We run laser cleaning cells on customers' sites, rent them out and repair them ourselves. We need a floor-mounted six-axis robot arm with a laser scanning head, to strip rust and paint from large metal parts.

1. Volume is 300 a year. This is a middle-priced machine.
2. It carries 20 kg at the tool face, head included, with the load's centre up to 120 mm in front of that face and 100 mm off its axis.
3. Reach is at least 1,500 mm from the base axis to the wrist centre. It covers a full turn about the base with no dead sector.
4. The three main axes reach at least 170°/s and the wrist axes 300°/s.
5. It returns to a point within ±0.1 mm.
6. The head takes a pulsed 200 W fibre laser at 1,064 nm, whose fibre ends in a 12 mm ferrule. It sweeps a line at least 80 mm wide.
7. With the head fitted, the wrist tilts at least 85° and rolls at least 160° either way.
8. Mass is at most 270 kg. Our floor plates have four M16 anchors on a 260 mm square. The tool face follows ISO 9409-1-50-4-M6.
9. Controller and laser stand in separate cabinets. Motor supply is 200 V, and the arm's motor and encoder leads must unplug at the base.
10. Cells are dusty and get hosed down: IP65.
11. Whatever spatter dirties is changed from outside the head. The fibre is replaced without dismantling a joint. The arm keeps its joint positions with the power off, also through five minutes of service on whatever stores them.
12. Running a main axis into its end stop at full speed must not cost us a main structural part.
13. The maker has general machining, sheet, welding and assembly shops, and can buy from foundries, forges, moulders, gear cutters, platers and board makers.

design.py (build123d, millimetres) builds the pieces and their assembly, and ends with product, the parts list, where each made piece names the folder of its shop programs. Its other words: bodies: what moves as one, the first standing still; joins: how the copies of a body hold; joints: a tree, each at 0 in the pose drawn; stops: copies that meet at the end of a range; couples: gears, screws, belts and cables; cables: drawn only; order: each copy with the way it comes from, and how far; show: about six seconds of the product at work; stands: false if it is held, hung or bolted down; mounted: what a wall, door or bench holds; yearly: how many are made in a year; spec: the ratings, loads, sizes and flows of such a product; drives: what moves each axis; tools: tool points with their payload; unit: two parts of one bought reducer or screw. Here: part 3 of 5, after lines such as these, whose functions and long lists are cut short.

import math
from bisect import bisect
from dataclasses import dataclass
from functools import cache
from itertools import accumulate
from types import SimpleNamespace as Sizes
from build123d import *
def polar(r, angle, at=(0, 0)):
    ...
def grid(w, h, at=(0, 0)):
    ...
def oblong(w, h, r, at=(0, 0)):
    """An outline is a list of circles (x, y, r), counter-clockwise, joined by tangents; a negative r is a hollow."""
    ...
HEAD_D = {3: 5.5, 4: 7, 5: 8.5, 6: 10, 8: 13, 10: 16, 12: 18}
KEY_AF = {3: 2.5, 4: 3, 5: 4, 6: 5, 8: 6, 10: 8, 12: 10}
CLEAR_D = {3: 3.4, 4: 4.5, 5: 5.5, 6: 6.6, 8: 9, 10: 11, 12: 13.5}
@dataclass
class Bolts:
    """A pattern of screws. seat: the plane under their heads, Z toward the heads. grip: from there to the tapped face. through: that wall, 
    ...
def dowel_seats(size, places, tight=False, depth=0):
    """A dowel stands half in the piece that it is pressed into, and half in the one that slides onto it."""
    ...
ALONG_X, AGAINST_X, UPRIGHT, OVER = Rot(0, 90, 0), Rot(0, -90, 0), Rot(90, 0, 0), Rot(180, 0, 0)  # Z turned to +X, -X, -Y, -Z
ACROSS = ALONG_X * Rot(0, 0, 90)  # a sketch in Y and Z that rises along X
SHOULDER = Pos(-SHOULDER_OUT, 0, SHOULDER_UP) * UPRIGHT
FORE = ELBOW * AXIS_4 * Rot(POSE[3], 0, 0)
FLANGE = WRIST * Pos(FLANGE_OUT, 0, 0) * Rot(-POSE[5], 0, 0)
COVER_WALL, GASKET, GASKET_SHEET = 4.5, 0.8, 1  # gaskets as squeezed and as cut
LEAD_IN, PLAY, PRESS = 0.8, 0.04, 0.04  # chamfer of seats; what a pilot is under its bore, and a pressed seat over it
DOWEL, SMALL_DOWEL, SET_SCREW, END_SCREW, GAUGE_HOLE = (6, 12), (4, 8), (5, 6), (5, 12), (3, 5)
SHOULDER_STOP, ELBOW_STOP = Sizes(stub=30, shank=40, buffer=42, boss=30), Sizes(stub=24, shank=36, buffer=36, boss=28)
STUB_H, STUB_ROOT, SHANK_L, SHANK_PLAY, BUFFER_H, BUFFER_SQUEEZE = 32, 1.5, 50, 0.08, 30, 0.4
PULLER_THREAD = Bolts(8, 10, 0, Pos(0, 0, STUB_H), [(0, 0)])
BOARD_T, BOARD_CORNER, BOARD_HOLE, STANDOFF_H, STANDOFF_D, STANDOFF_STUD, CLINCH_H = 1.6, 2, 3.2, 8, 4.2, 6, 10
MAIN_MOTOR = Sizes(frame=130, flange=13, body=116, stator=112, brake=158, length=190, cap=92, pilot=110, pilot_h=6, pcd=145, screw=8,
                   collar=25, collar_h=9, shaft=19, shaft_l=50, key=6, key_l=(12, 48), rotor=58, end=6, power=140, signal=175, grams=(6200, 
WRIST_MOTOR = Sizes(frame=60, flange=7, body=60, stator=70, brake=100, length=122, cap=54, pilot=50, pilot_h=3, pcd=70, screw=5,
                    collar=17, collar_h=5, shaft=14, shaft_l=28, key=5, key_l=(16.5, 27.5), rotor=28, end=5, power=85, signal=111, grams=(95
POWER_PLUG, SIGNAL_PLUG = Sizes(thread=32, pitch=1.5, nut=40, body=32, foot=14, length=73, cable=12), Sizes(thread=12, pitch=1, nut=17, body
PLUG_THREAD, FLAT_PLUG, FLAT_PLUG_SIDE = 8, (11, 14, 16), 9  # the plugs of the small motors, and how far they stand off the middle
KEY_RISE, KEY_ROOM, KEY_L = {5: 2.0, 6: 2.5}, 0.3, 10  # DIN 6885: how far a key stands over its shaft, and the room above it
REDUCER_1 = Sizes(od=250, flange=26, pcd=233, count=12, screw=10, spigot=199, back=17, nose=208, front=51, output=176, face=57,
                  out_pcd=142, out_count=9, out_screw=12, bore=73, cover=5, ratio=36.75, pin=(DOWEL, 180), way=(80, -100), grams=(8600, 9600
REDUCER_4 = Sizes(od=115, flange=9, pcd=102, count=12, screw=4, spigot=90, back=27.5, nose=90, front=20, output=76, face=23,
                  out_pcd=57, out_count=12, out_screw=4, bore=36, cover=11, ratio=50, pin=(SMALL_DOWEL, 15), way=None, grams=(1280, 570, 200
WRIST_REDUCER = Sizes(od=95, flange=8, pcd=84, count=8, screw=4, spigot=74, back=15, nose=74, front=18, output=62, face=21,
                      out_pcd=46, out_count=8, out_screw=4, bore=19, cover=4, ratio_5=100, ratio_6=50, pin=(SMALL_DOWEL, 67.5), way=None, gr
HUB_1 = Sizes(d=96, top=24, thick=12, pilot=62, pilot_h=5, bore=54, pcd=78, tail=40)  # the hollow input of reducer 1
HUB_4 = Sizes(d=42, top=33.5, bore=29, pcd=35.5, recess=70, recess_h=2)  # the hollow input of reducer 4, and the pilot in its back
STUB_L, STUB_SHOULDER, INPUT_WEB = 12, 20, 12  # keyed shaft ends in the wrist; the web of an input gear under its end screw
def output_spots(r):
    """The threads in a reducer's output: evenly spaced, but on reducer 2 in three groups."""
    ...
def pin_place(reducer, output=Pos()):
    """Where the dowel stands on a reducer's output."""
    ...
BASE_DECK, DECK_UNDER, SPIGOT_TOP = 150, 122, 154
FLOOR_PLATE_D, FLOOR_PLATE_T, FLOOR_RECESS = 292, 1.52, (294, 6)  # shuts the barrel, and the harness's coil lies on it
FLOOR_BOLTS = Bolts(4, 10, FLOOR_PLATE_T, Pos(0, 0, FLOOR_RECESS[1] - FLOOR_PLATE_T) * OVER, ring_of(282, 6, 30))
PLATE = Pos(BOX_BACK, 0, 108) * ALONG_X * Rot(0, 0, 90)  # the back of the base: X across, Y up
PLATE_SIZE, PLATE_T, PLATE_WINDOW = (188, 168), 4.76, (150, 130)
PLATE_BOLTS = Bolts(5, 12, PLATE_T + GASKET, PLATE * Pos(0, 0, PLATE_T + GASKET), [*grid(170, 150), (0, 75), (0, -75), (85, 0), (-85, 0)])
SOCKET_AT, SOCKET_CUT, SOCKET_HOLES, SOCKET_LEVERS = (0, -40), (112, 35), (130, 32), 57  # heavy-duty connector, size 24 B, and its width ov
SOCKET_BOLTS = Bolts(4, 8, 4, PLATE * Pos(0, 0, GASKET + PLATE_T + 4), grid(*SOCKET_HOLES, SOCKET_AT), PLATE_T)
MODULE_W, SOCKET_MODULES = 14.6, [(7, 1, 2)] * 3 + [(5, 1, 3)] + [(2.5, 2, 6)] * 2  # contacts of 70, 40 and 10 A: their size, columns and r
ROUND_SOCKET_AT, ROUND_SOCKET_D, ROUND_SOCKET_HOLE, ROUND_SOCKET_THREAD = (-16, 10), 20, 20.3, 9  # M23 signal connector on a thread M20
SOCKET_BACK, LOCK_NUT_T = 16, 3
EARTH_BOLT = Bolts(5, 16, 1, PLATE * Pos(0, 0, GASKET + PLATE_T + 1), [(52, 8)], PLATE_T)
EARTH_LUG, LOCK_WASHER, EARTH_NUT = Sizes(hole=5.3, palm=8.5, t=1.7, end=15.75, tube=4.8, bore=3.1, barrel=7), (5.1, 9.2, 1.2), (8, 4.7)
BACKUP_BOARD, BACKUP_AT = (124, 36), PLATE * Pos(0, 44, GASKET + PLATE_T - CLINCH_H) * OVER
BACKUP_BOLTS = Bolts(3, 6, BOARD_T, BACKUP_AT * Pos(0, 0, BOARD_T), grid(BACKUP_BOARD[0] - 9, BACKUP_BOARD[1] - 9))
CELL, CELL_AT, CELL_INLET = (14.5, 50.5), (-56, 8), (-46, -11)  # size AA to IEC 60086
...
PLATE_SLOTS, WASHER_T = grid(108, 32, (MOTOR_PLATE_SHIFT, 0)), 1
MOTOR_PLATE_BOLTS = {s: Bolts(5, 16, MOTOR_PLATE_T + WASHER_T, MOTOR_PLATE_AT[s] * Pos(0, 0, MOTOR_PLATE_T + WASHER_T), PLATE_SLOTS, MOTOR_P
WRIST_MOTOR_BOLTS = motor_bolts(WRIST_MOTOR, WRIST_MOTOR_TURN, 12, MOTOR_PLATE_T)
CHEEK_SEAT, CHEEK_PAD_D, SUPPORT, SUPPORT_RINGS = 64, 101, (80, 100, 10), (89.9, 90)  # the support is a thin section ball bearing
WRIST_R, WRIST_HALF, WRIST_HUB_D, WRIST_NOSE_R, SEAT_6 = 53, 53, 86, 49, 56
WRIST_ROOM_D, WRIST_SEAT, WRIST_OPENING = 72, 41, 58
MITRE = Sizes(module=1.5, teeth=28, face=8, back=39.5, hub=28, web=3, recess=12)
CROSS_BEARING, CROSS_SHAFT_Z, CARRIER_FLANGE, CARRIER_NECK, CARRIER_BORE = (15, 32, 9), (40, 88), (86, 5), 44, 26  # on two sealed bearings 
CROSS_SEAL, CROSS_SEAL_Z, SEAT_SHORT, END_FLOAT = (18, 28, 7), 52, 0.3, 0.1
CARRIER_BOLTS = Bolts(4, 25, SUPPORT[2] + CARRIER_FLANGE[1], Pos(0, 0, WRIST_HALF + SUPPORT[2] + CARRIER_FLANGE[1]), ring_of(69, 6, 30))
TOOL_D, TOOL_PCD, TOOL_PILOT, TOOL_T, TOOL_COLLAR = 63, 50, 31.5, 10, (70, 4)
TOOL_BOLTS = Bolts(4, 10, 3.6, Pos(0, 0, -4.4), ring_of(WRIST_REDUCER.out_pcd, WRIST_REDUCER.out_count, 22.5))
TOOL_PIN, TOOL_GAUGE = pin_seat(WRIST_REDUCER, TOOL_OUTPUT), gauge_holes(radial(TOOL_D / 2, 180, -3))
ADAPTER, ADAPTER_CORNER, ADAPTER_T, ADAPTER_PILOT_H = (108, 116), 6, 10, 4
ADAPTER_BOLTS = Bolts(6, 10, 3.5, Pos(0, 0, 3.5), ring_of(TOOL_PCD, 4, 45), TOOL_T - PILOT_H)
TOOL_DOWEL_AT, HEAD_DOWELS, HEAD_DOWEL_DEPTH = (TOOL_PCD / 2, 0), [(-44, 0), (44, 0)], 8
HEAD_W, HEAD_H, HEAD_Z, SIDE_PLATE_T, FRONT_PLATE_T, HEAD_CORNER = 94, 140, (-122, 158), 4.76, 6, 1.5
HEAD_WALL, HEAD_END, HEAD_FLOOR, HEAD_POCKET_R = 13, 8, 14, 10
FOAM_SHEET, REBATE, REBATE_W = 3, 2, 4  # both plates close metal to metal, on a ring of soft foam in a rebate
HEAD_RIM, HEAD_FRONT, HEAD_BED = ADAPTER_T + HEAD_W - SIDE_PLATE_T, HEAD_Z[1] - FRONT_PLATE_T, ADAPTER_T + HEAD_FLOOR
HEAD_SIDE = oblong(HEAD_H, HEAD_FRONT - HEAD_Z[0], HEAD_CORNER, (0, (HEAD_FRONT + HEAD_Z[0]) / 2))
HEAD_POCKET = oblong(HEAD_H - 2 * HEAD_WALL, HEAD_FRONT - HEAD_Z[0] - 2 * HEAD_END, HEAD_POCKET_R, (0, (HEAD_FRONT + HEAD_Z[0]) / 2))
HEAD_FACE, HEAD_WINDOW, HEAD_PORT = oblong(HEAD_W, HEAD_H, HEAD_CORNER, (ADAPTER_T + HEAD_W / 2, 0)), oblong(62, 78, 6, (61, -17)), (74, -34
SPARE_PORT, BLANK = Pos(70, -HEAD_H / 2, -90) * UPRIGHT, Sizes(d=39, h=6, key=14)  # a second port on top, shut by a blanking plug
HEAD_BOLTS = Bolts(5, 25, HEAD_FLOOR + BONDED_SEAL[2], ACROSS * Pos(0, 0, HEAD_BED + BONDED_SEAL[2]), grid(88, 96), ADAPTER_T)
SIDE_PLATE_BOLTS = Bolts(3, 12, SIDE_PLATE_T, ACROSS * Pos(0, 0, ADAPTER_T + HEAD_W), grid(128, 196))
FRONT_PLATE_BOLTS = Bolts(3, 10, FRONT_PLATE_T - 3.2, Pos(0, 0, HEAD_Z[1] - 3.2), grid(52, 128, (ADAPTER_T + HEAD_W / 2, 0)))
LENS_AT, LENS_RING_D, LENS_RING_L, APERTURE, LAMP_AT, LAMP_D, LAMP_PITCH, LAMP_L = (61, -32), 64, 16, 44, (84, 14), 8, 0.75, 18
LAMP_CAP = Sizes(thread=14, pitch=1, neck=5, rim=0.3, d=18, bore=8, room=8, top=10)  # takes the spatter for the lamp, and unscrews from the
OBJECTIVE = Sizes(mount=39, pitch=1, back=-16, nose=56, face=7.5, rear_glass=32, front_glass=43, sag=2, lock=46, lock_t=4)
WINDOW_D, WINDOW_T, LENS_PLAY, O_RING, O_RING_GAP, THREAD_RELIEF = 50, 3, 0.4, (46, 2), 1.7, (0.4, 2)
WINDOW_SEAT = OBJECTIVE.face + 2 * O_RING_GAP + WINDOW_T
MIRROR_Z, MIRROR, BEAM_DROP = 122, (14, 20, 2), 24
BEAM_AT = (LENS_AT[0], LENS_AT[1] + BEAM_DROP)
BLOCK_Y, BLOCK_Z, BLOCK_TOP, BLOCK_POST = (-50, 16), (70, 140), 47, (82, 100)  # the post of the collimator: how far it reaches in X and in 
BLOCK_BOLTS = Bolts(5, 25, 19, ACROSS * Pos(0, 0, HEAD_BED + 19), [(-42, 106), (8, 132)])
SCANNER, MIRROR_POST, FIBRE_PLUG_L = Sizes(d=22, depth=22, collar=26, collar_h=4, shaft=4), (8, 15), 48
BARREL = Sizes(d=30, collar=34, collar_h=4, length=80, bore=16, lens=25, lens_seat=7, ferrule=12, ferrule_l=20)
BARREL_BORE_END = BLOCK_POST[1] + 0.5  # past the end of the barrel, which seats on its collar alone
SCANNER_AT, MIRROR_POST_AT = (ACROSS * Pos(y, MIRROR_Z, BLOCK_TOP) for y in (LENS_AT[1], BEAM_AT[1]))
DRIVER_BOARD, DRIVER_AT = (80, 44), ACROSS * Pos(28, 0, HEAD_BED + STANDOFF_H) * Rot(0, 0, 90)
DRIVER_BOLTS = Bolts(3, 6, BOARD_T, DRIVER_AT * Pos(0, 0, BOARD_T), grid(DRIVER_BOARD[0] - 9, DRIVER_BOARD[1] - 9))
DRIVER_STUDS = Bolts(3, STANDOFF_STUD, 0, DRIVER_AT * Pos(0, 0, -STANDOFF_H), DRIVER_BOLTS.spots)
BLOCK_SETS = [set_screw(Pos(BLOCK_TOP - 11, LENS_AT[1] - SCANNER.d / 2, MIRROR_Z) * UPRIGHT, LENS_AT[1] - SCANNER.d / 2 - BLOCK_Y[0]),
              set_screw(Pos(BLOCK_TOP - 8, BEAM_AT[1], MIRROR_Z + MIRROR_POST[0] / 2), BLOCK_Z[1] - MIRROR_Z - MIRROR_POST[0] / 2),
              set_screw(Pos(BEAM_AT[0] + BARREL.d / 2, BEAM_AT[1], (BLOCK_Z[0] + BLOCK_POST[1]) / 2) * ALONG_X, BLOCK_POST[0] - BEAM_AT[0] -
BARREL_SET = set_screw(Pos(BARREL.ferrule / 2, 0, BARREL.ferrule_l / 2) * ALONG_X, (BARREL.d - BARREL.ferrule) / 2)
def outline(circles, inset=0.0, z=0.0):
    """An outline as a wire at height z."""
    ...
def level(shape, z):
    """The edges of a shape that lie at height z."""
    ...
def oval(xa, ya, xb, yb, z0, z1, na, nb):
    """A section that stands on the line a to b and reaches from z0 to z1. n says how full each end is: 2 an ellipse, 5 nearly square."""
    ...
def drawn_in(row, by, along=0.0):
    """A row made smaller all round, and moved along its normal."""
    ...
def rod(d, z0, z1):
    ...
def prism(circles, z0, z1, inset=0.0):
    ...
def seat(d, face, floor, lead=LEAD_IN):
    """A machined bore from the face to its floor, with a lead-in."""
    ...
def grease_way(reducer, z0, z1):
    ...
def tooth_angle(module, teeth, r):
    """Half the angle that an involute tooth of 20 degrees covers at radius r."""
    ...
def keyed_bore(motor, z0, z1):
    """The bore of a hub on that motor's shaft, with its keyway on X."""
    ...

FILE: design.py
def make_gear_case():
    with BuildPart() as case:
        add([prism(GEAR_CASE_SIDE, 0, GEAR_CASE_L), rod(HUB_4.recess - PLAY, GEAR_CASE_L, GEAR_CASE_L + GEAR_CASE_PILOT_H)])
        add([rod(GEAR_ROOM_4, GEAR_CASE_WALL, GEAR_CASE_L + 3), MOTOR_4 * seat(WRIST_MOTOR.pilot, 0, PINION_ROOM_END, 0.4)], mode=Mode.SUBTRACT)
        add([rod(HUB_4.bore, 0, GEAR_CASE_WALL), seat(GUIDE_SEAL[1], 0, GUIDE_SEAL[2], 0.4)], mode=Mode.SUBTRACT)
        add([*GEAR_CASE_BOLTS.holes(), *MOTOR_4_BOLTS.taps(), *(port.hole() for port in GEAR_CASE_PORTS)], mode=Mode.SUBTRACT)
    return case.part


def pulley(hub_d, seat_z):
    """HTD 5M with one flange, from its seat on the shaft's shoulder."""
    end, (w, deep) = PULLEY_END - seat_z, PULLEY_GROOVE
    flange = end - PULLEY_W
    with BuildPart() as part:
        with BuildSketch(Plane.XY.offset(flange)):
            Circle(PULLEY_OD / 2)
            with PolarLocations(PULLEY_OD / 2 - deep + w, PULLEY_TEETH, 90):
                SlotOverall(2 * w, w, mode=Mode.SUBTRACT)
        extrude(amount=PULLEY_W)
        add([rod(PULLEY_FLANGE_D, flange - PULLEY_FLANGE_T, flange), rod(hub_d, 0, flange)])
        add([keyed_bore(WRIST_MOTOR, 0, end), seat(WRIST_MOTOR.shaft, 0, end, 0.4)], mode=Mode.SUBTRACT)
    return part.part


def make_motor_pulley():
    return pulley(PULLEY_HUB_D, MOTOR_PAD_Z + WRIST_MOTOR.collar_h)


def make_wrist_pulley():
    return pulley(STUB_SHOULDER, CROSS_SHAFT_Z[1])


# ================================================================ turned pieces
def revolved(*sides):
    """Inside a BuildPart: a ring or a shaft from corners (r, z), up the outside and down the bore."""
    with BuildSketch(Plane.XZ) as half:
        Polygon(*(corner for side in sides for corner in side), align=None)
    return revolve(half.sketch, Axis.Z)


def sleeve_profile():
    r, bore, (collar, h), c = SLEEVE_D / 2, SLEEVE_BORE / 2, SLEEVE_COLLAR, LEAD_IN
    tight = r + SLEEVE_PRESS / 2
    return ([(tight - c, DECK_UNDER), (tight, DECK_UNDER + c), (tight, SPIGOT_TOP), (collar / 2, SPIGOT_TOP), (collar / 2, SPIGOT_TOP + h),
             (r, SPIGOT_TOP + h), (r, SLEEVE_TOP - 4), (r - 1.4, SLEEVE_TOP)],
            [(bore + c, SLEEVE_TOP), (bore, SLEEVE_TOP - c), (bore, DECK_UNDER + c), (bore + c, DECK_UNDER)])


def make_cable_sleeve():
    with BuildPart() as sleeve:
        revolved(*sleeve_profile())
    return sleeve.part


def stop_pin_profile(stop):
    """From the end of its stub down to the end of its shank; a third size is the radius of the fillet that ends there."""
    stub, shank, c = stop.stub / 2, (stop.shank - SHANK_PLAY) / 2, 1
    return [(stub - c, STUB_H), (stub, STUB_H - c), (stub, STUB_ROOT), (stub + STUB_ROOT, 0, STUB_ROOT), (shank, 0), (shank, c - SHANK_L), (shank - c, -SHANK_L)]


def stop_pin(stop):
    tip, edge, _, _, *shank = stop_pin_profile(stop)
    with BuildPart() as pin:
        revolved([(0, STUB_H), tip, edge, (stop.stub / 2, 0), *shank, (0, -SHANK_L)][::-1])
        fillet(min(level(pin.part, 0), key=lambda e: e.radius), STUB_ROOT)
        add(PULLER_THREAD.taps(), mode=Mode.SUBTRACT)
    return pin.part


def make_shoulder_pin():
    return stop_pin(SHOULDER_STOP)


def make_elbow_pin():
    return stop_pin(ELBOW_STOP)


def guide_profile():
    """From the face of its lip, back through reducer 4."""
    r, bore, tight, (lip, h), c = GUIDE_D / 2, GUIDE_BORE / 2, NECK_BORE / 2 + PRESS, GUIDE_LIP, 0.5
    return ([(lip / 2, 0), (lip / 2, h), (tight, h), (tight, h + GUIDE_SEAT - c), (tight - c, h + GUIDE_SEAT), (r, h + GUIDE_SEAT),
             (r, GUIDE_L - 2.5), (r - 0.9, GUIDE_L)],
            [(bore + c, GUIDE_L), (bore, GUIDE_L - c), (bore, 2), (bore + 2, 0)])


def make_cable_guide():
    with BuildPart() as guide:
        revolved(*guide_profile())
    return guide.part


def nose_ring_profile():
    """Along axis 4: piloted on the nose of reducer 4, with room for the heads of its screws."""
    n, c, race, shoulder, pilot = NOSE_RING, 0.5, SUPPORT[1] / 2 - PRESS / 4, NOSE_RING.end - SUPPORT[2], REDUCER_4.nose / 2
    return ([(NOSE_R, NOSE_END), (NOSE_R, n.rim - c), (NOSE_R - c, n.rim), (n.tube / 2, n.rim), (n.tube / 2, n.end - 1), (n.tube / 2 - 1, n.end)],
            [(race + c, n.end), (race, n.end - c), (race, shoulder), (n.relief / 2, shoulder), (n.relief / 2, n.pilot + 1.5), (pilot, n.pilot), (pilot, n.recess + c),
             (pilot + c, n.recess), (n.tube / 2, n.recess), (n.tube / 2, NOSE_END)])


def make_nose_ring():
    with BuildPart() as ring:
        revolved(*nose_ring_profile())
        add(NOSE_RING_BOLTS.holes(NOSE_RING.head + 1) + NOSE_RING_GAUGE.holes(), mode=Mode.SUBTRACT)
    return ring.part


def glide_profile():
    """The outside of a glide ring; the clamp lies in its groove."""
    r, flange, half, side = (CLAMP_BORE - GLIDE.play) / 2, GLIDE.flange / 2, GLIDE.width / 2, (CLAMP_W + GLIDE.play) / 2
    return [(flange, -half), (flange, -side), (r, -side), (r, side), (flange, side), (flange, half)]


def make_glide_ring():
    mouths = [(GLIDE.mouth / 2, s * GLIDE.width / 2) for s in (-1, 1)]
    with BuildPart() as ring:
        with BuildSketch(Plane.XZ):
            with BuildLine():
                Polyline(mouths[0], *glide_profile(), mouths[1])
                ThreePointArc(mouths[1], (GLIDE.bore / 2, 0), mouths[0])
            make_face()
        revolve(axis=Axis.Z)
    return ring.part


def carrier_profile():
    """Outside and bore of the bearing carrier, outward from the wrist's middle plane."""
    (z0, z1), (flange, thick), c = CROSS_SHAFT_Z, CARRIER_FLANGE, 0.5
    pilot, journal, shoulder, race, w = (WRIST_OPENING - PLAY) / 2, SUPPORT[0] / 2 + PRESS / 4, WRIST_HALF + SUPPORT[2], CROSS_BEARING[1] / 2 - PRESS / 4, CROSS_BEARING[2]
    outside = [(pilot - c, z0), (pilot, z0 + c), (pilot, WRIST_HALF), (journal - c, WRIST_HALF), (journal, WRIST_HALF + c), (journal, shoulder), (flange / 2, shoulder),
               (flange / 2, shoulder + thick), (CARRIER_NECK / 2, shoulder + thick), (CARRIER_NECK / 2, z1 - c), (CARRIER_NECK / 2 - c, z1)]
    seal, floor, outer = CROSS_SEAL[1] / 2, CROSS_SEAL_Z + CROSS_SEAL[2], z1 - w - END_FLOAT
    return outside, [(race + c, z1), (race, z1 - c), (race, outer), (CARRIER_BORE / 2, outer), (CARRIER_BORE / 2, floor), (seal, floor), (seal, z0 + w + c), (seal + c, z0 + w),
                     (race, z0 + w), (race, z0 + c), (race + c, z0)]


def make_bearing_carrier():
    with BuildPart() as carrier:
        revolved(*carrier_profile())
        add(CARRIER_BOLTS.holes(), mode=Mode.SUBTRACT)
    return carrier.part


def shaft_profile():
    """Half of the cross shaft, from its middle."""
    half, r, stub, c = (CROSS_SHAFT_Z[1] - CROSS_SHAFT_Z[0]) / 2, CROSS_BEARING[0] / 2, (WRIST_MOTOR.shaft - PLAY / 2) / 2, 0.3
    collar, step, end = CROSS_SEAL[0] / 2, half - CROSS_BEARING[2], half - SEAT_SHORT
    return [(collar, step - 1.5), (collar - 0.5, step), (r, step), (r, end - c), (r - c, end), (stub, end), (stub, half + STUB_L - c), (stub - c, half + STUB_L)]


def key(motor, z0, z1):
    """A parallel key in its seat on X."""
    top = motor.shaft / 2 + KEY_RISE[motor.key]
    return ACROSS * prism([(0, z0 + motor.key / 2, motor.key / 2), (0, z1 - motor.key / 2, motor.key / 2)], top - motor.key, top)


def end_screw(z, grip):
    """The screw in a shaft's end at z."""
    return Bolts(*END_SCREW, grip, Pos(0, 0, z + grip), [(0, 0)])


SHAFT_END = shaft_profile()[-1][1]
SHAFT_TAP, SHAFT_ENDS = end_screw(SHAFT_END, 2.5), [Pos(), OVER]


def make_cross_shaft():
    half = shaft_profile()
    with BuildPart() as shaft:
        revolved([(0, -SHAFT_END), *[(r, -z) for r, z in half[::-1]], *half, (0, SHAFT_END)])
        add([end * cut for end in SHAFT_ENDS for cut in (key(WRIST_MOTOR, SHAFT_END - 1 - KEY_L, SHAFT_END - 1), *SHAFT_TAP.taps())], mode=Mode.SUBTRACT)
    return shaft.part


def flange_profile():
    """Outside and bore of the tool flange, with its face on z = 0."""
    (collar, h), r, pilot, back, c = TOOL_COLLAR, TOOL_D / 2, TOOL_PILOT / 2, WRIST_REDUCER.output / 2, 0.5
    return ([(collar / 2, -TOOL_T), (collar / 2, h - TOOL_T), (r, h - TOOL_T), (r, -c), (r - c, 0)],
            [(pilot + c, 0), (pilot, -c), (pilot, PILOT_H - TOOL_T), (back, PILOT_H - TOOL_T), (back, c - TOOL_T), (back + c, -TOOL_T)])


def make_tool_flange():
    with BuildPart() as flange:
        revolved(*flange_profile())
        add(TOOL_BOLTS.holes(5) + ADAPTER_BOLTS.taps() + TOOL_PIN.holes() + TOOL_GAUGE.holes(), mode=Mode.SUBTRACT)
        with Locations(TOOL_DOWEL_AT):
            Hole((DOWEL[0] + PLAY / 2) / 2, TOOL_T - PILOT_H)
    return flange.part


def lens_ring_profile():
    """Its shoulder stops on the objective's face, and so sets the squeeze of the O-rings."""
    r, room, nose, face, c = LENS_RING_D / 2, (WINDOW_D + LENS_PLAY) / 2, OBJECTIVE.nose / 2, OBJECTIVE.face, 0.5
    relief, start = nose + THREAD_RELIEF[0] / 2, face - THREAD_RELIEF[1]
    return ([(r, c), (r, LENS_RING_L - 1.5), (r - 1.5, LENS_RING_L)],
            [(APERTURE / 2 + 1, LENS_RING_L), (APERTURE / 2, LENS_RING_L - 1), (APERTURE / 2, WINDOW_SEAT), (room, WINDOW_SEAT), (room, face), (relief, face), (relief, start),
             (nose, start), (nose, c)])


LENS_RING_AT = Pos(*LENS_AT, HEAD_Z[1])


def make_lens_ring():
    with BuildPart() as ring:
        revolved(*lens_ring_profile())
    return ring.part


def barrel_profile():
    b, c, stop = BARREL, 0.5, BARREL.length - BLOCK_POST[1] + BLOCK_Z[0]
    r, lens = (b.d - PLAY) / 2, b.lens / 2 + 0.05
    return ([(r - c, 0), (r, c), (r, stop - b.collar_h), (b.collar / 2, stop - b.collar_h), (b.collar / 2, stop), (r, stop), (r, b.length - c), (r - c, b.length)],
            [(lens + c, b.length), (lens, b.length - c), (lens, b.length - b.lens_seat), (b.bore / 2, b.length - b.lens_seat), (b.bore / 2, b.ferrule_l + 2),
             (b.ferrule / 2, b.ferrule_l + 2), (b.ferrule / 2, c), (b.ferrule / 2 + c, 0)])


def make_collimator_barrel():
    with BuildPart() as barrel:
        revolved(*barrel_profile())
        add(BARREL_SET.places[0] * rod(BARREL_SET.d, 0.1, -BARREL_SET.through - 1), mode=Mode.SUBTRACT)
    return barrel.part


# ================================================================ milled pieces of the stop, the head and the conduit
def slide_outlines():
    """The stop slide's foot, and the post that leaves a ledge of it free for the keeper."""
    w = CHANNEL_W - SLIDE.play
    return oblong(w, SLIDE.foot, 1), oblong(w - SLIDE.ledge, SLIDE.post, 1, (-SLIDE.ledge / 2, 0))


def make_stop_slide():
    foot, post = slide_outlines()
    with BuildPart() as slide:
        add([prism(foot, 0, STOP_TOP - CHANNEL_FLOOR - SLIDE.play), prism(post, 0, SLIDE.top - CHANNEL_FLOOR)])
    return slide.part


def make_adapter():
    with BuildPart() as adapter:
        with BuildSketch():
            RectangleRounded(*ADAPTER, ADAPTER_CORNER)
        extrude(amount=ADAPTER_T)
        add(rod(TOOL_PILOT - PLAY, 0, -ADAPTER_PILOT_H))
        chamfer(level(adapter.part, -ADAPTER_PILOT_H), 0.5)
        add(ADAPTER_BOLTS.holes(ADAPTER_T) + [ACROSS.inverse() * hole for hole in HEAD_BOLTS.taps()], mode=Mode.SUBTRACT)
        with Locations(*[(x, y, ADAPTER_T) for x, y in (TOOL_DOWEL_AT, *HEAD_DOWELS)]):
            Hole((DOWEL[0] - PRESS / 2) / 2, ADAPTER_T)
    return adapter.part


def make_head_housing():
    with BuildPart() as housing:
        add(ACROSS * prism(HEAD_SIDE, ADAPTER_T, HEAD_RIM))
        add([ACROSS * prism(HEAD_POCKET, HEAD_BED, HEAD_RIM), prism(HEAD_WINDOW, HEAD_FRONT - HEAD_END - HEAD_POCKET_R, HEAD_FRONT)], mode=Mode.SUBTRACT)
        add([ACROSS * prism(HEAD_POCKET, HEAD_RIM - REBATE, HEAD_RIM, -REBATE_W), prism(HEAD_WINDOW, HEAD_FRONT - REBATE, HEAD_FRONT, -REBATE_W)], mode=Mode.SUBTRACT)
        add(Pos(*HEAD_PORT) * rod(PORT_D, HEAD_Z[0], HEAD_Z[0] + HEAD_END + HEAD_POCKET_R), mode=Mode.SUBTRACT)
        add(SPARE_PORT * rod(PORT_D, 0, -HEAD_WALL - 1), mode=Mode.SUBTRACT)
        add([hole for b in (SIDE_PLATE_BOLTS, FRONT_PLATE_BOLTS, BLOCK_BOLTS, DRIVER_STUDS) for hole in b.taps()] + HEAD_BOLTS.holes(), mode=Mode.SUBTRACT)
        add([ACROSS * Pos(*at) * rod(DOWEL[0] + PLAY / 2, ADAPTER_T, ADAPTER_T + HEAD_DOWEL_DEPTH) for at in HEAD_DOWELS], mode=Mode.SUBTRACT)
    return housing.part


def make_front_plate():
    with BuildPart() as plate:
        add(prism(HEAD_FACE, HEAD_FRONT, HEAD_Z[1]))
        with Locations((*LENS_AT, HEAD_Z[1])):
            Hole((OBJECTIVE.mount + 2 * PLAY) / 2, FRONT_PLATE_T)
        with Locations((*LAMP_AT, HEAD_Z[1])):
            Hole(LAMP_D / 2, FRONT_PLATE_T)
        add(FRONT_PLATE_BOLTS.holes(FRONT_PLATE_T), mode=Mode.SUBTRACT)
    return plate.part


def make_optics_block():
    """Carries collimator, fixed mirror and scan motor, so that they stay in line"""
    (y0, y1), (z0, z1), (top, end) = BLOCK_Y, BLOCK_Z, BLOCK_POST
    with BuildPart() as block:
        with BuildSketch(Plane.XZ.offset(-y0)):
            Polygon((HEAD_BED, z0), (top, z0), (top, end), (BLOCK_TOP, end), (BLOCK_TOP, z1), (HEAD_BED, z1), align=None)
        extrude(amount=y0 - y1)
        add([SCANNER_AT * seat(SCANNER.d, 0, HEAD_BED - BLOCK_TOP, 0.4), MIRROR_POST_AT * rod(MIRROR_POST[0], 0, HEAD_BED - BLOCK_TOP)], mode=Mode.SUBTRACT)
        add([Pos(*BEAM_AT) * seat(BARREL.d, z0, BARREL_BORE_END, 0.4), *BLOCK_BOLTS.holes(6)], mode=Mode.SUBTRACT)
        add([screw.places[0] * rod(screw.d, 0, -screw.through - 1) for screw in BLOCK_SETS], mode=Mode.SUBTRACT)
    return block.part


CLAMP_HOLES = [(-CLAMP_SPAN / 2, 0), (CLAMP_SPAN / 2, 0)]


def make_clamp_saddle():
    with BuildPart() as saddle:
        with BuildSketch(Plane.XZ):
            Rectangle(CLAMP_L, CLAMP_H, align=(Align.CENTER, Align.MIN))
            with Locations((0, CLAMP_H)):
                Circle(CLAMP_BORE / 2, mode=Mode.SUBTRACT)
        extrude(amount=CLAMP_W / 2, both=True)
        with Locations(*CLAMP_HOLES):
            Hole(CLEAR_D[ELBOW_CLAMP_BOLTS.d] / 2)
    return saddle.part


def make_clamp_cap():
    with BuildPart() as cap:
        with BuildSketch(Plane.XZ) as side:
            Circle(CLAMP_BORE / 2 + CLAMP_RING)
            Rectangle(CLAMP_L, 2 * CLAMP_EAR)
            fillet([v for v in side.vertices() if abs(v.X) < CLAMP_L / 2 - 1 and abs(v.Y) > 1], CLAMP_FILLET)
            Circle(CLAMP_BORE / 2, mode=Mode.SUBTRACT)
            split(bisect_by=Plane.XZ, keep=Keep.BOTTOM)
        extrude(amount=CLAMP_W / 2, both=True)
        with Locations(*CLAMP_HOLES):
            Hole(CLEAR_D[ELBOW_CLAMP_BOLTS.d] / 2)
    return cap.part


def conduit_post(p):
    """A column on a toe, with a thread for a clip in its tip."""
    own, (toe, high), half = post_place(p).inverse(), POST_TOE, POST_W / 2
    foot, tip, step = half / math.cos(math.radians(p.lean)), half / math.cos(math.radians(p.slant)), high * math.tan(math.radians(p.lean))
    corners = [*(p.seat * Pos(0, y, z) for y, z in ((foot - step, high), (toe, high), (toe, 0), (-foot, 0))), *(post_tip(p) * Pos(0, y) for y in (-tip, tip))]
    corners = [tuple((own * corner).position)[:2] for corner in corners]
    with BuildPart() as column:
        with BuildSketch() as side:
            Polygon(*corners, align=None)
            fillet(side.vertices().sort_by_distance((*corners[0], 0))[0], POST_FILLET)
        extrude(amount=POST_T / 2, both=True)
        add([own * hole for hole in post_bolts(p).holes() + post_clip_bolt(p).taps()], mode=Mode.SUBTRACT)
    return column.part


def make_turret_post():
    return conduit_post(TURRET_POST)


def make_arm_post():
    return conduit_post(ARM_POST)


# ================================================================ pieces of sheet
def make_side_plate():
    with BuildPart() as plate:
        with BuildSketch():
            add(Face(outline(HEAD_SIDE)))
            with Locations(*SIDE_PLATE_BOLTS.spots):
                Circle(CLEAR_D[SIDE_PLATE_BOLTS.d] / 2, mode=Mode.SUBTRACT)
        extrude(amount=SIDE_PLATE_T)
    return plate.part


STANDOFF_SPOTS = [(p.X, p.Y) for p in ((PLATE.inverse() * place).position for place in BACKUP_BOLTS.places)]


def make_connector_plate():
    with BuildPart() as plate:
        with BuildSketch():
            RectangleRounded(*PLATE_SIZE, 6)
            with Locations(SOCKET_AT):
                RectangleRounded(*SOCKET_CUT, 2, mode=Mode.SUBTRACT)
            for spots, d in ((PLATE_BOLTS.spots, CLEAR_D[PLATE_BOLTS.d]), (SOCKET_BOLTS.spots, SOCKET_BOLTS.d), (EARTH_BOLT.spots, EARTH_BOLT.d),
                             (STANDOFF_SPOTS, STANDOFF_D), ([ROUND_SOCKET_AT, CELL_AT], ROUND_SOCKET_HOLE)):
                with Locations(*spots):
                    Circle(d / 2, mode=Mode.SUBTRACT)
        extrude(amount=PLATE_T)
    return plate.part


def make_motor_plate():
    with BuildPart() as plate:
        with BuildSketch():
            with Locations((MOTOR_PLATE_SHIFT, 0)):
                RectangleRounded(*MOTOR_PLATE, 6)
            Circle(WRIST_MOTOR.pilot / 2 + 0.15, mode=Mode.SUBTRACT)
            with Locations(*WRIST_MOTOR_BOLTS.spots):
                Circle(WRIST_MOTOR_BOLTS.d / 2, mode=Mode.SUBTRACT)
            with Locations(*PLATE_SLOTS):
                SlotCenterToCenter(SLOT_L, CLEAR_D[MOTOR_PLATE_BOLTS[1].d], mode=Mode.SUBTRACT)
        extrude(amount=MOTOR_PLATE_T)
    return plate.part


def make_pulley_flange():
    with BuildPart() as disc:
        with BuildSketch():
            Circle(PULLEY_FLANGE_D / 2)
            Circle(CLEAR_D[END_SCREW[0]] / 2, mode=Mode.SUBTRACT)
        extrude(amount=END_DISC_T)
    return disc.part


def make_floor_plate():
    with BuildPart() as plate:
        with BuildSketch():
            Circle(FLOOR_PLATE_D / 2)
            with Locations(*FLOOR_BOLTS.spots):
                Circle(CLEAR_D[FLOOR_BOLTS.d] / 2, mode=Mode.SUBTRACT)
        extrude(amount=FLOOR_PLATE_T)
    return plate.part


def hub_ring(hub):
    """Lies under the heads of the output bolts, as wide inside their circle as outside it."""
    rim, r = (hub.opening - HUB_RING_PLAY) / 2, hub.reducer
    with BuildPart() as ring:
        with BuildSketch():
            Circle(rim)
            Circle(r.out_pcd - rim, mode=Mode.SUBTRACT)
            with Locations(*output_spots(r)):
                Circle(CLEAR_D[r.out_screw] / 2, mode=Mode.SUBTRACT)
        extrude(amount=HUB_RING_T)
    return ring.part


def make_shoulder_ring():
    return hub_ring(HUBS[0])


def make_elbow_ring():
    return hub_ring(HUBS[1])


def make_stop_keeper():
    with BuildPart() as keeper:
        with BuildSketch():
            add(Face(outline(KEEPER)))
            with Locations(*KEEPER_BOLTS.spots):
                Circle(CLEAR_D[KEEPER_BOLTS.d] / 2, mode=Mode.SUBTRACT)
        extrude(amount=KEEPER_T)
    return keeper.part


def gasket(outer, inner, bolts, pad):
    """A rim between two wires, widened round each screw."""
    with BuildPart() as sheet:
        with BuildSketch():
            with Locations(*bolts.spots):
                Circle(pad / 2)
            add(Face(outer), mode=Mode.INTERSECT)
            add(Face(outer, [inner]))
            with Locations(*bolts.spots):
                Circle(CLEAR_D[bolts.d] / 2, mode=Mode.SUBTRACT)
        extrude(amount=GASKET_SHEET)
    return sheet.part


def make_shoulder_gasket():
    return gasket(outline(SHOULDER_BRIDGE, 0.2), outline(SHOULDER_BRIDGE, BRIDGE_WALL), SHOULDER_BOLTS, BOSS_D - 2)


def make_elbow_gasket():
    return gasket(outline(ELBOW_BRIDGE, 0.2), outline(ELBOW_BRIDGE, BRIDGE_WALL), ELBOW_COVER_BOLTS, BOSS_D - 2)


def make_arm_gasket():
    return gasket(outline(ARM_COVER, 0.2), outline(ARM_COVER, BRIDGE_WALL), ARM_COVER_BOLTS, BOSS_D - 2)


def make_cheek_gasket():
    return gasket(outline(FORE_SIDE, 0.2), outline(FORE_SIDE, BRIDGE_WALL), CHEEK_BOLTS[1], CHEEK_BOSS_D)

def make_cap_gasket():
    row = (-SEAM_L / 2, 0, SEAM_L / 2, 0, *ELBOW_ROWS[0][4:])
    return gasket(UPRIGHT * oval(*drawn_in(row, 0.2)), UPRIGHT * oval(*drawn_in(row, ELBOW_WALL)), CAP_BOLTS, BOSS_D - 2)


def make_cup_gasket():
    return gasket(outline([(0, 0, CUP_R)], 0.2), outline([(0, 0, CUP_BODY_R - 3)]), CUP_BOLTS, 10)


def make_plate_gasket():
    return gasket(outline(oblong(*PLATE_SIZE, 6)), outline(oblong(*PLATE_WINDOW, 14)), PLATE_BOLTS, 10)


def flat_ring(outer, inner, thickness=GASKET_SHEET):
    with BuildPart() as ring:
        with BuildSketch():
            add(Face(outer, [inner]))
        extrude(amount=thickness)
    return ring.part


def make_side_gasket():
    return flat_ring(outline(HEAD_POCKET, 0.2 - REBATE_W), outline(HEAD_POCKET), FOAM_SHEET)


def make_front_gasket():
    return flat_ring(outline(HEAD_WINDOW, 0.2 - REBATE_W), outline(HEAD_WINDOW), FOAM_SHEET)


def make_lens_gasket():
    return flat_ring(Wire.make_circle(OBJECTIVE.nose / 2 - 1.5), Wire.make_circle(OBJECTIVE.mount / 2 + 0.3))


def make_eye_gasket():
    return flat_ring(Wire.make_circle(EYE_D / 2 + EYE_WALL), Wire.make_circle(EYE_D / 2))


def board(size, bolts):
    with BuildPart() as bare:
        with BuildSketch():
            RectangleRounded(*size, BOARD_CORNER)
            with Locations(*bolts.spots):
                Circle(BOARD_HOLE / 2, mode=Mode.SUBTRACT)
        extrude(amount=BOARD_T)
    return bare.part


def make_backup_board():
    return board(BACKUP_BOARD, BACKUP_BOLTS)


def make_driver_board():
    return board(DRIVER_BOARD, DRIVER_BOLTS)


# ================================================================ bought pieces, to their catalogue sizes
def hexagon(af, z0, z1):
    return Solid.extrude(Face(Wire.make_polygon([(*polar(af / math.sqrt(3), 60 * k), z0) for k in range(6)])), (0, 0, z1 - z0))


def block(size, at):
    return Solid.make_box(*size, Plane(Vector(at) - Vector(size) / 2))


@cache
def lathed(*profile, socket=None):
    """A round bought piece from its corners (r, z), with a hexagon socket (across flats, from, to)."""
    with BuildPart() as part:
        revolved(profile)
        if socket:
            add(hexagon(*socket), mode=Mode.SUBTRACT)
    return part.part


def make_screw(d, length):
    """ISO 4762"""
    r, head, c = d / 2, HEAD_D[d] / 2, 0.1 * d
    return lathed((0, -length), (r - c, -length), (r, c - length), (r, 0), (head, 0), (head, d - c), (head - c, d), (0, d), socket=(KEY_AF[d], 0.45 * d, d))


def make_headless(d, length, af):
    """A set screw to ISO 4026, or a screw plug to DIN 906"""
    return lathed((0, -length), (d / 2 - 0.6, -length), (d / 2, 0.6 - length), (d / 2, 0), (0, 0), socket=(af, -0.45 * length, 0))


def make_dowel(d, length):
    r, c = d / 2, 0.1 * d
    return lathed((0, 0), (r - c, 0), (r, c), (r, length - c), (r - c, length), (0, length))


def make_ring(bore, d, h, c=0.0):
    """A washer, a stand-off or one ring of a bearing"""
    outer = [(d / 2 - c, 0), (d / 2, c), (d / 2, h - c), (d / 2 - c, h)] if c else [(d / 2, 0), (d / 2, h)]
    return lathed((bore / 2, 0), *outer, (bore / 2, h))


def make_buffer(stop):
    """Its bore is eased over the root of the stub."""
    r, big, c = (stop.stub - BUFFER_SQUEEZE) / 2, stop.buffer / 2, 2
    return lathed((r + c, 0), (big - 1, 0), (big, 1), (big, BUFFER_H - c), (big - c, BUFFER_H), (r, BUFFER_H), (r, c))


def make_key():
    return key(WRIST_MOTOR, SHAFT_END - 1 - KEY_L, SHAFT_END - 1)


def make_o_ring():
    return Solid.make_torus(sum(O_RING) / 2, O_RING[1] / 2)


def make_shaft_seal(bore, d, w):
    """Its lip looks up."""
    r, big = bore / 2, d / 2
    k = min((big - r) / 8, 1)
    return lathed((big - 0.8, 0), (big, 0.8), (big, w), (big - 3 * k, w), (big - 3 * k, 2.2), (r + 2.4 * k, 2.2), (r + 3 * k, w - 0.5), (r + 1.8 * k, w - 0.5), (r, w - 2.2), (r + 1.7 * k, 0))


def make_hub_seal(hub):
    """Its lip runs on the back of a cable bridge."""
    r, h = hub.opening / 2, BRIDGE_BACK - HUB_TOP + SEAL_RECESS
    return lathed((r, 0), (r + HUB_SEAL_W, 0), (r + HUB_SEAL_W, h - 4), (r + 3, h - 3.5), (r + HUB_SEAL_W, h), (r + 4, h), (r, h - 4))


def make_hatch_plug():
    r = HATCH_D / 2
    return lathed((0, 0), (r + 3, 0), (r + 3, 1.5), (0, 1.5)) + lathed((r - 3, 0), (r - 3, -8), (r - 1, -8), (r + 0.45, -6), (r + 0.45, 0))


def make_stator(m):
    """Flange and stator of a servo motor; its shaft looks along Z, its plugs along X."""
    with BuildPart() as stator:
        with BuildSketch():
            RectangleRounded(m.frame, m.frame, m.frame / 14)
            with PolarLocations(m.pcd / 2, 4, 45):
                Circle(CLEAR_D[m.screw] / 2, mode=Mode.SUBTRACT)
        extrude(amount=-m.flange)
        add([rod(m.pilot - PLAY, 0, m.pilot_h), motor_body(m, -m.flange, -m.stator)])
        chamfer(level(stator.part, m.pilot_h), 0.5)
        add([rod(m.rotor + 1, -m.flange - 4, 4 - m.stator), rod(m.collar + 0.2, m.pilot_h, -m.stator)], mode=Mode.SUBTRACT)
    return stator.part


def motor_body(m, z0, z1):
    notch = m.pcd / math.sqrt(8) - HEAD_D[m.screw] / 2 - 1
    return prism(oblong(m.body, m.body, 4), z1, z0).cut(*[prism(oblong(40, 40, HEAD_D[m.screw] / 2, at), z1, z0) for at in grid(2 * notch + 40, 2 * notch + 40)])


def socket_at(m, power):
    """Where a motor's plug sits, with Z away from the motor."""
    side = 0 if m is MAIN_MOTOR else FLAT_PLUG_SIDE
    return (Pos(m.body / 2, side, -m.power) if power else Pos(m.cap / 2, -side, -m.signal)) * ALONG_X


def motor_socket(m, power):
    plug = POWER_PLUG if power else SIGNAL_PLUG
    if m is MAIN_MOTOR:
        return socket_at(m, power) * (prism(oblong(plug.thread + 4, plug.thread + 4, 2), -2, plug.foot) + rod(plug.thread, 0, plug.foot + PLUG_THREAD))
    return socket_at(m, power) * prism(oblong(FLAT_PLUG[2], FLAT_PLUG[1], 2), -6, FLAT_PLUG[0] + (not power) * (m.body - m.cap) / 2)


def make_brake(m):
    with BuildPart() as brake:
        add([motor_body(m, -m.stator, -m.brake), motor_socket(m, True)])
        add(rod(m.collar + 0.2, -m.stator, -m.brake), mode=Mode.SUBTRACT)
    return brake.part


def make_encoder(m):
    with BuildPart() as encoder:
        add(rod(m.cap, -m.brake, -m.length))
        fillet(level(encoder.part, -m.length), m.cap / 14)
        add(motor_socket(m, False))
        add(rod(m.collar + 0.2, -m.brake, -m.brake - 11), mode=Mode.SUBTRACT)
    return encoder.part


def shaft_tap(m):
    return Bolts(m.end, 2.4 * m.end, 2.5, Pos(0, 0, m.shaft_l + 2.5), [(0, 0)])


def make_rotor(m):
    with BuildPart() as rotor:
        add([rod(m.shaft - PLAY / 2, 0, m.shaft_l), rod(m.collar, m.collar_h, -m.brake - 10), rod(m.rotor, -m.flange - 5, 5 - m.stator)])
        chamfer(level(rotor.part, m.shaft_l), 0.5)
        add(key(m, *m.key_l))
        add(shaft_tap(m).taps(), mode=Mode.SUBTRACT)
    return rotor.part


def make_plug(p):
    """A round plug with its coupling nut and cable clamp."""
    r, nut, body, clamp = p.thread / 2, p.nut / 2, p.body / 2, p.cable / 2 + 0.22 * p.body
    return lathed((r, 0), (nut, 0), (nut, 0.3 * p.length), (body, 0.32 * p.length), (body, 0.72 * p.length), (clamp, 0.78 * p.length), (clamp, p.length),
                  (0, p.length), (0, PLUG_THREAD + 0.5), (r, PLUG_THREAD + 0.5))


def make_reducer_case(r):
    """With the main bearing's outer races and the output seal."""
    gap, spigot, nose = r.output / 2 + 0.3, (r.spigot - PLAY) / 2, (r.nose - PLAY) / 2
    hole = (HUB_1.d if r is REDUCER_1 else HUB_4.d if r is REDUCER_4 else STUB_SHOULDER) / 2 + 0.3
    back = [(gap, r.cover - r.back), (hole, r.cover - r.back), (hole, -r.back)] if r.cover else [(gap, -r.back)]
    with BuildPart() as case:
        revolved([*back, (spigot - 0.5, -r.back), (spigot, 0.5 - r.back), (spigot, 0), (r.od / 2, 0), (r.od / 2, r.flange), (nose, r.flange),
                  (nose, r.front - 0.5), (nose - 0.5, r.front), (gap, r.front)])
        add(case_bolts(r, Pos(), 0).holes(), mode=Mode.SUBTRACT)
        if r is REDUCER_4:
            add([rod(HUB_4.recess, -r.back, HUB_4.recess_h - r.back), *[GEAR_CASE_ON * hole for hole in GEAR_CASE_BOLTS.taps()]], mode=Mode.SUBTRACT)
    return case.part


def output_taps(r):
    return Bolts(r.out_screw, round(1.8 * r.out_screw), 0, Pos(0, 0, r.face), output_spots(r))


def make_reducer_output(r):
    back, rim = (r.cover + 0.5 if r.cover else 7) - r.back, (r.output - PLAY) / 2
    with BuildPart() as output:
        revolved([(r.bore / 2, back), (rim, back), (rim, r.face - 0.5), (rim - 0.5, r.face), (r.bore / 2, r.face)])
        add(output_taps(r).taps() + dowel_seats(r.pin[0], [pin_place(r)], True).holes(), mode=Mode.SUBTRACT)
        if r.way:
            add(grease_way(r, back, r.face), mode=Mode.SUBTRACT)
    return output.part


def make_input_1():
    h, tube = HUB_1, REDUCER_1.bore / 2 - 0.5
    with BuildPart() as hub:
        revolved([(h.bore / 2, -h.top - h.pilot_h), ((h.pilot - PLAY) / 2, -h.top - h.pilot_h), ((h.pilot - PLAY) / 2, -h.top), (h.d / 2, -h.top), (h.d / 2, h.thick - h.top),
                  (tube, h.thick - h.top), (tube, h.tail), (h.bore / 2, h.tail)])
        add([CASE_1.inverse() * GEAR_1_AT * hole for hole in GEAR_1_BOLTS.taps()], mode=Mode.SUBTRACT)
    return hub.part


def input_screw(m):
    return Bolts(m.end, {6: 25, 5: 20}[m.end], INPUT_WEB + 1, Pos(0, 0, m.shaft_l + INPUT_WEB + 1), [(0, 0)])


def make_input_gear(r, m):
    """The input gear of a cycloidal reducer, as it sits on its motor's shaft."""
    with BuildPart() as gear:
        add(rod(r.bore - 1, m.collar_h, m.shaft_l + INPUT_WEB + 1))
        add([keyed_bore(m, 0, m.shaft_l + 1), *input_screw(m).holes()], mode=Mode.SUBTRACT)
    return gear.part


def make_input_4():
    h, r = HUB_4, REDUCER_4
    with BuildPart() as hub:
        revolved([(h.bore / 2, -h.top), ((h.d - PLAY) / 2, -h.top), ((h.d - PLAY) / 2, r.cover - r.back), (r.bore / 2 - 0.5, r.cover - r.back), (r.bore / 2 - 0.5, r.face - 1), (h.bore / 2, r.face - 1)])
        add([CASE_4.inverse() * GEAR_4_AT * hole for hole in GEAR_4_BOLTS.taps()], mode=Mode.SUBTRACT)
    return hub.part


INPUT_OUT = Pos(0, 0, -WRIST_REDUCER.back - 1) * OVER  # the shoulder of a wrist reducer's input, with Z along its keyed end
STUB_TAP = end_screw(STUB_L, 2.5)


def make_wrist_input():
    r = WRIST_REDUCER
    with BuildPart() as shaft:
        add([rod(WRIST_MOTOR.shaft - PLAY / 2, 0, STUB_L), rod(STUB_SHOULDER, 0, -r.cover - 1), rod(r.bore - 1, 0, -r.back - r.front)])
        add([key(WRIST_MOTOR, STUB_L - 1 - KEY_L, STUB_L - 1), *STUB_TAP.taps()], mode=Mode.SUBTRACT)
    return shaft.part


def make_mitre_gear():
    """The tip of its pitch cone is the origin; a tooth gap lies on X."""
    g, lean = MITRE, math.sqrt(0.5)
    cone, teeth = g.module * g.teeth / 2 / lean, g.teeth / lean
    toe, floor = 1 - g.face / cone, g.back - STUB_L - g.web
    heel = lambda r, a=0.0: Vector(polar(r, a)[0] * lean, polar(r, a)[1], (2 * cone - polar(r, a)[0]) * lean)
    tip, rim = heel(cone + g.module), heel(cone - 2.5 * g.module)
    side = [(r, 180 / teeth - tooth_angle(g.module, teeth, r) + 0.03) for r in (cone + k * g.module for k in (-1.25, -0.6, 0, 0.6, 1.3))]
    corners = [heel(r, -a) for r, a in side[::-1]] + [heel(r, a) for r, a in side]
    gap = Solid.make_loft([Wire.make_polygon([p * k for p in corners]) for k in (toe - 0.1, 1.1)], ruled=True)
    with BuildPart() as gear:
        revolved([(tip.X * toe, tip.Z * toe), (tip.X, tip.Z), (rim.X, rim.Z), (g.hub / 2, rim.Z), (g.hub / 2, g.back - 1), (STUB_SHOULDER / 2, g.back - 1), (STUB_SHOULDER / 2, g.back),
                  (0, g.back), (0, floor), (g.recess / 2, floor), (g.recess / 2, rim.Z * toe), (rim.X * toe, rim.Z * toe)])
        add([Rot(0, 0, 360 * k / g.teeth) * gap for k in range(g.teeth)], mode=Mode.SUBTRACT)
        add([keyed_bore(WRIST_MOTOR, g.back - STUB_L, g.back), rod(CLEAR_D[END_SCREW[0]], floor, g.back)], mode=Mode.SUBTRACT)
    return gear.part


def make_belt(span):
    """Round two like pulleys, one at the origin and one on X."""
    r, (w, deep) = PULLEY_OD / 2, BELT_TOOTH
    step = 360 / PULLEY_TEETH
    bend = [Rot(0, 0, 90 + k * step) * Pos(r, 0) for k in range(PULLEY_TEETH // 2)]
    half = [Pos(x, r) * Rot(0, 0, 90) for x in range(span, 0, -BELT_PITCH)] + bend
    with BuildPart() as belt:
        with BuildSketch():
            with Locations((span / 2, 0)):
                SlotCenterToCenter(span, 2 * (r + BELT_LAND + BELT_BACK))
                SlotCenterToCenter(span, 2 * r, mode=Mode.SUBTRACT)
            with Locations(*[turn * place * Pos(w / 2 - deep, 0) for turn in (Pos(), Pos(span, 0) * Rot(0, 0, 180)) for place in half]):
                Circle(w / 2)
        extrude(amount=BELT_W / 2, both=True)
    return belt.part


def make_panel_socket():
    """Bulkhead housing with its two levers and six modules, on the plate's face."""
    (w, h), places = SOCKET_CUT, len(SOCKET_MODULES)
    with BuildPart() as socket:
        with BuildSketch():
            RectangleRounded(SOCKET_HOLES[0] + 10, SOCKET_HOLES[1] + 11, 4)
            with Locations(*grid(*SOCKET_HOLES)):
                Circle(CLEAR_D[SOCKET_BOLTS.d] / 2, mode=Mode.SUBTRACT)
        extrude(amount=SOCKET_BOLTS.grip)
        add([prism(oblong(w + 1, h + 8, 5), 0, 28), prism(oblong(w - 8, h - 1, 3), -SOCKET_BACK, 0)])
        add([prism(oblong(30, SOCKET_LEVERS, 3, (x, 0)), 10, 18) for x in (19 - w / 2, w / 2 - 19)])
        add(prism(oblong(w - 5, h + 2, 3), 20, 28), mode=Mode.SUBTRACT)
        for k, (d, columns, rows) in enumerate(SOCKET_MODULES):
            with Locations((MODULE_W * ((places - 1) / 2 - k), 0, 20)), GridLocations(MODULE_W / columns, (h - 5) / rows, columns, rows):
                Hole(d / 2, 8)
    return socket.part


def make_round_socket():
    r = ROUND_SOCKET_D / 2
    return lathed((0, -ROUND_SOCKET_THREAD), (r, -ROUND_SOCKET_THREAD), (r, 0), (13, 0), (13, 4), (11.5, 4), (11.5, 18), (9.5, 18), (9.5, 6), (0, 6))


def make_cell_holder():
    h, r = HOLDER, ROUND_SOCKET_D / 2
    return lathed((0, -h.back), (r - 1, -h.back), (r - 1, -h.thread), (r, -h.thread), (r, 0), (h.flange / 2, 0), (h.flange / 2, h.flange_h), (r, h.flange_h), (r, h.neck),
                  (h.bore / 2, h.neck), (h.bore / 2, -h.floor), (0, -h.floor))


def make_cell_cap():
    h, r, end = HOLDER, ROUND_SOCKET_D / 2, CELL[1] - HOLDER.floor
    return lathed((r, h.flange_h), (h.cap / 2, h.flange_h), (h.cap / 2, h.top - 1), (h.cap / 2 - 1, h.top), (0, h.top), (0, end), (r, end))


def make_blanking_plug():
    b, r = BLANK, PORT_D / 2
    return lathed((0, -FITTING.thread), (r, -FITTING.thread), (r, 0), (b.d / 2, 0), (b.d / 2, b.h - 2), (b.d / 2 - 2, b.h), (0, b.h), socket=(b.key, 0, b.h))


def make_lock_nut():
    return hexagon(24, 0, LOCK_NUT_T) - rod(ROUND_SOCKET_D, 0, LOCK_NUT_T)


def make_earth_nut():
    """ISO 4032"""
    return hexagon(EARTH_NUT[0], 0, EARTH_NUT[1]) - rod(EARTH_BOLT.d, 0, EARTH_NUT[1])


def make_earth_lug():
    s = EARTH_LUG
    with BuildPart() as lug:
        add([prism([(0, 0, s.palm / 2), (s.end - s.barrel, 0, s.tube / 2 - 0.4)], 0, s.t), Pos(0, 0, s.tube / 2 + 0.1) * ALONG_X * rod(s.tube, s.end - s.barrel - 1, s.end)])
        add([rod(s.hole, 0, s.t), Pos(0, 0, s.tube / 2 + 0.1) * ALONG_X * rod(s.bore, s.end - s.barrel, s.end)], mode=Mode.SUBTRACT)
    return lug.part


def make_male_standoff():
    d = DRIVER_BOLTS.d
    return hexagon(5.5, 0, STANDOFF_H) + rod(d, 0, -STANDOFF_STUD) - rod(d, STANDOFF_H, STANDOFF_H - STANDOFF_STUD)


def make_fitting():
    """A straight conduit fitting on its port."""
    f = FITTING
    with BuildPart() as fitting:
        add([rod(PORT_D, -f.thread, 0), hexagon(f.hex, 0, f.hex_h), rod(f.socket, f.hex_h, f.hex_h + f.socket_l)])
        add([rod(f.bore, -f.thread, f.hex_h), rod(CONDUIT_D + 0.4, f.hex_h, f.hex_h + f.socket_l)], mode=Mode.SUBTRACT)
    return fitting.part


def make_clip(c):
    """A lined P-clip round the X axis."""
    r = c.bore / 2 + c.wall
    with BuildPart() as clip:
        with BuildSketch(Plane.YZ):
            Circle(r)
            with Locations((0, -r)):
                Rectangle(c.reach + 7, c.foot, align=Align.MIN)
            Circle(c.bore / 2, mode=Mode.SUBTRACT)
        extrude(amount=c.width / 2, both=True)
        with Locations((0, c.reach, 0)):
            Hole(CLEAR_D[ARM_CLIP_BOLTS.d] / 2)
    return clip.part


def make_cord_grip(g, leads):
    """A split rubber plug below z = 0, with a hole for each lead: its size and its place."""
    r, collar = (g.bore + g.squeeze) / 2, [(g.collar / 2, 0), (g.collar / 2, g.collar_h)] if g.collar else []
    with BuildPart() as grip:
        revolved([(0, -g.length), (r - g.squeeze, -g.length), (r, 2 - g.length), (r, 0), *collar, (0, g.collar_h)])
        add([Pos(x, y) * rod(d, -g.length, g.collar_h) for d, x, y in leads], mode=Mode.SUBTRACT)
    return grip.part


def make_objective():
    o = OBJECTIVE
    return lathed((o.rear_glass / 2, o.back), (o.mount / 2, o.back), (o.mount / 2, GASKET), (o.nose / 2, GASKET), (o.nose / 2, o.face), (o.front_glass / 2, o.face),
                  (o.front_glass / 2, 2 * GASKET), (o.rear_glass / 2, 2 * GASKET))


def make_field_lens():
    o, top = OBJECTIVE, OBJECTIVE.face - 0.5
    with BuildPart() as lens:
        with BuildSketch(Plane.XZ):
            with BuildLine():
                Polyline((0, top), (0, o.back + 1), (o.rear_glass / 2, o.back + 1), (o.rear_glass / 2, 2 * GASKET), (o.front_glass / 2, 2 * GASKET), (o.front_glass / 2, top - o.sag))
                TangentArc((0, top), (o.front_glass / 2, top - o.sag), tangent=(1, 0))
            make_face()
        revolve(axis=Axis.Z)
    return lens.part


def make_disc(d, h):
    return lathed((0, 0), (d / 2, 0), (d / 2, h), (0, h))


def mirror_on(stem, z0, turn):
    """A mirror whose face holds the axis of its stem."""
    rise, (w, long, t) = LENS_AT[0] - BLOCK_TOP, MIRROR
    return rod(stem, z0, rise - w / 2) + Rot(0, 0, turn) * block((t, long, w + 2), (-t / 2, 0, rise - 1))


def make_scanner_case():
    s, r = SCANNER, (SCANNER.d - PLAY) / 2
    return lathed((0, -s.depth), (r - 0.5, -s.depth), (r, 0.5 - s.depth), (r, 0), (s.collar / 2, 0), (s.collar / 2, s.collar_h), (s.shaft / 2 + 0.05, s.collar_h),
                  (s.shaft / 2 + 0.05, 4 - s.depth), (0, 4 - s.depth))


def make_scanner_rotor():
    return mirror_on(SCANNER.shaft, 5 - SCANNER.depth, 45)


def make_mirror_post():
    d, depth = MIRROR_POST
    return mirror_on(d - PLAY, -depth, 225) + rod(d + 4, 0, 3)


def make_fibre_plug():
    r = (BARREL.ferrule - PLAY) / 2
    return lathed((0, -FIBRE_PLUG_L), (5, -FIBRE_PLUG_L), (6, -28), (10, -28), (10, 0), (r, 0), (r, BARREL.ferrule_l - 0.5), (r - 0.5, BARREL.ferrule_l), (0, BARREL.ferrule_l))


def make_lamp():
    r, neck = LAMP_CAP.thread / 2, LAMP_CAP.neck
    return lathed((0, -LAMP_L), (LAMP_D / 2, -LAMP_L), (LAMP_D / 2, 0), (r, 0), (r, neck), (2.5, neck), (1.5, neck + 1), (0, neck + 1))


def make_lamp_cap():
    """It seats on the end of the lamp's neck."""
    c, r = LAMP_CAP, LAMP_CAP.thread / 2
    return lathed((r, c.rim), (c.d / 2, c.rim), (c.d / 2, c.top - 1), (c.d / 2 - 1, c.top), (0, c.top), (0, c.room), (c.bore / 2, c.room), (c.bore / 2, c.neck), (r, c.neck))


# ================================================================ the harness
def on(body, frame, *points):
    """Points of a cable's way on one body: (x, y, z), and its heading there if that is given."""
    return [(body, (frame * Pos(p[:3])).position, (frame * Pos(p[3:])).position - frame.position if p[3:] else None) for p in points]


def aimed(way):
    """Where no heading is given, the cable follows the circle through its neighbours."""
    steps = [(q[1] - p[1]) / (q[1] - p[1]).length ** 2 for p, q in zip(way, way[1:])]
    return [(body, at, (steps[k - 1] + steps[k] if heading is None else heading).normalized()) for k, (body, at, heading) in enumerate(way)]


def lane(way, r, angle):
    """A way that keeps its place in a bundle."""
    way, (u, v) = aimed(way), polar(r, angle)
    last, across, beside = way[0][2], Plane((0, 0, 0), z_dir=way[0][2]).x_dir, []
    for body, at, heading in way:
        across, last = across - (last + heading) * (across.dot(heading) / (1 + last.dot(heading))), heading
        beside.append((body, at + across * u + heading.cross(across) * v, heading))
    return beside


def cable(d, finish, way):
    return {"d": d, "finish": finish, "through": [[body, [round(v, 1) for v in at], [round(v, 3) for v in heading]] for body, at, heading in aimed(way)]}


def plug_at(motor, power):
    """Where a round plug stands on a main motor."""
    return socket_at(motor, power) * Pos(0, 0, (POWER_PLUG if power else SIGNAL_PLUG).foot)


def into_plug(body, frame, motor, power, side=(0, 0, 1)):
    """The end of a motor's lead, which comes to its plug from that side."""
    if motor is MAIN_MOTOR:
        return on(body, frame * plug_at(motor, power), (0, 0, (POWER_PLUG if power else SIGNAL_PLUG).length, 0, 0, -1))
    middle = Vector((motor.body + FLAT_PLUG[0]) / 2, *tuple(socket_at(motor, power).position)[1:])
    return on(body, frame, (*(c + s * size / 2 for c, s, size in zip(middle, side, FLAT_PLUG)), *(-s for s in side)))


X, Y, Z, BACK_X, BACK_Y, BACK_Z = (1, 0, 0), (0, 1, 0), (0, 0, 1), (-1, 0, 0), (0, -1, 0), (0, 0, -1)
POWER_LEAD_D, SIGNAL_LEAD_D, EARTH_LEAD_D, FIBRE_D, SCAN_LEAD_D, JACKET_D = (12, 12, 9, 6, 6, 6), 5, 4, 6, 6, 26
# Each lead's place in its bundle, by axis and kind (1: power; -1: encoder): those of axes 1 and 2 lie beside the trunk in the sleeve, the others in the trunk
LANES = {(1, 1): (13.5, 72), (2, 1): (13.5, 134), (1, -1): (16, 17), (2, -1): (16, 189), (3, 1): (0, 0), (4, 1): (8.2, 180), (4, -1): (8.2, 225), (5, 1): (8.2, 0),
         (5, -1): (8.2, 45), (6, 1): (8.2, 90), (6, -1): (8.2, 135), (3, -1): (8.2, 315)}
PAIR = [("red plastic", 90), ("black plastic", 270)]  # the two wires of the cell, and of the lamp
TRUNK_LANE, EARTH_LANE, PROCESS_LANE = (6, 283), (8.2, 270), (4.5, 0)
TURRET_GRIP_AT, SNOUT_GRIP_AT = Pos(0, 0, MOTOR_1_Z), SHOULDER * Pos(*SNOUT_AT, SNOUT_SEAT_Z + SNOUT_GRIP.length)
CORD_GRIP_AT, HEAD_INLET = FORE * Pos(NECK_WALL_END + GUIDE_LIP[1], 0, 0) * ALONG_X, FLANGE * Pos(*HEAD_PORT, HEAD_Z[0]) * OVER
HEAD_GRIP_AT = HEAD_INLET * Pos(0, 0, -FITTING.thread) * OVER


def through(body, place, g):
    """Straight through a sealing insert."""
    return on(body, place, (0, 0, -g.length, *Z), (0, 0, g.collar_h, *Z))
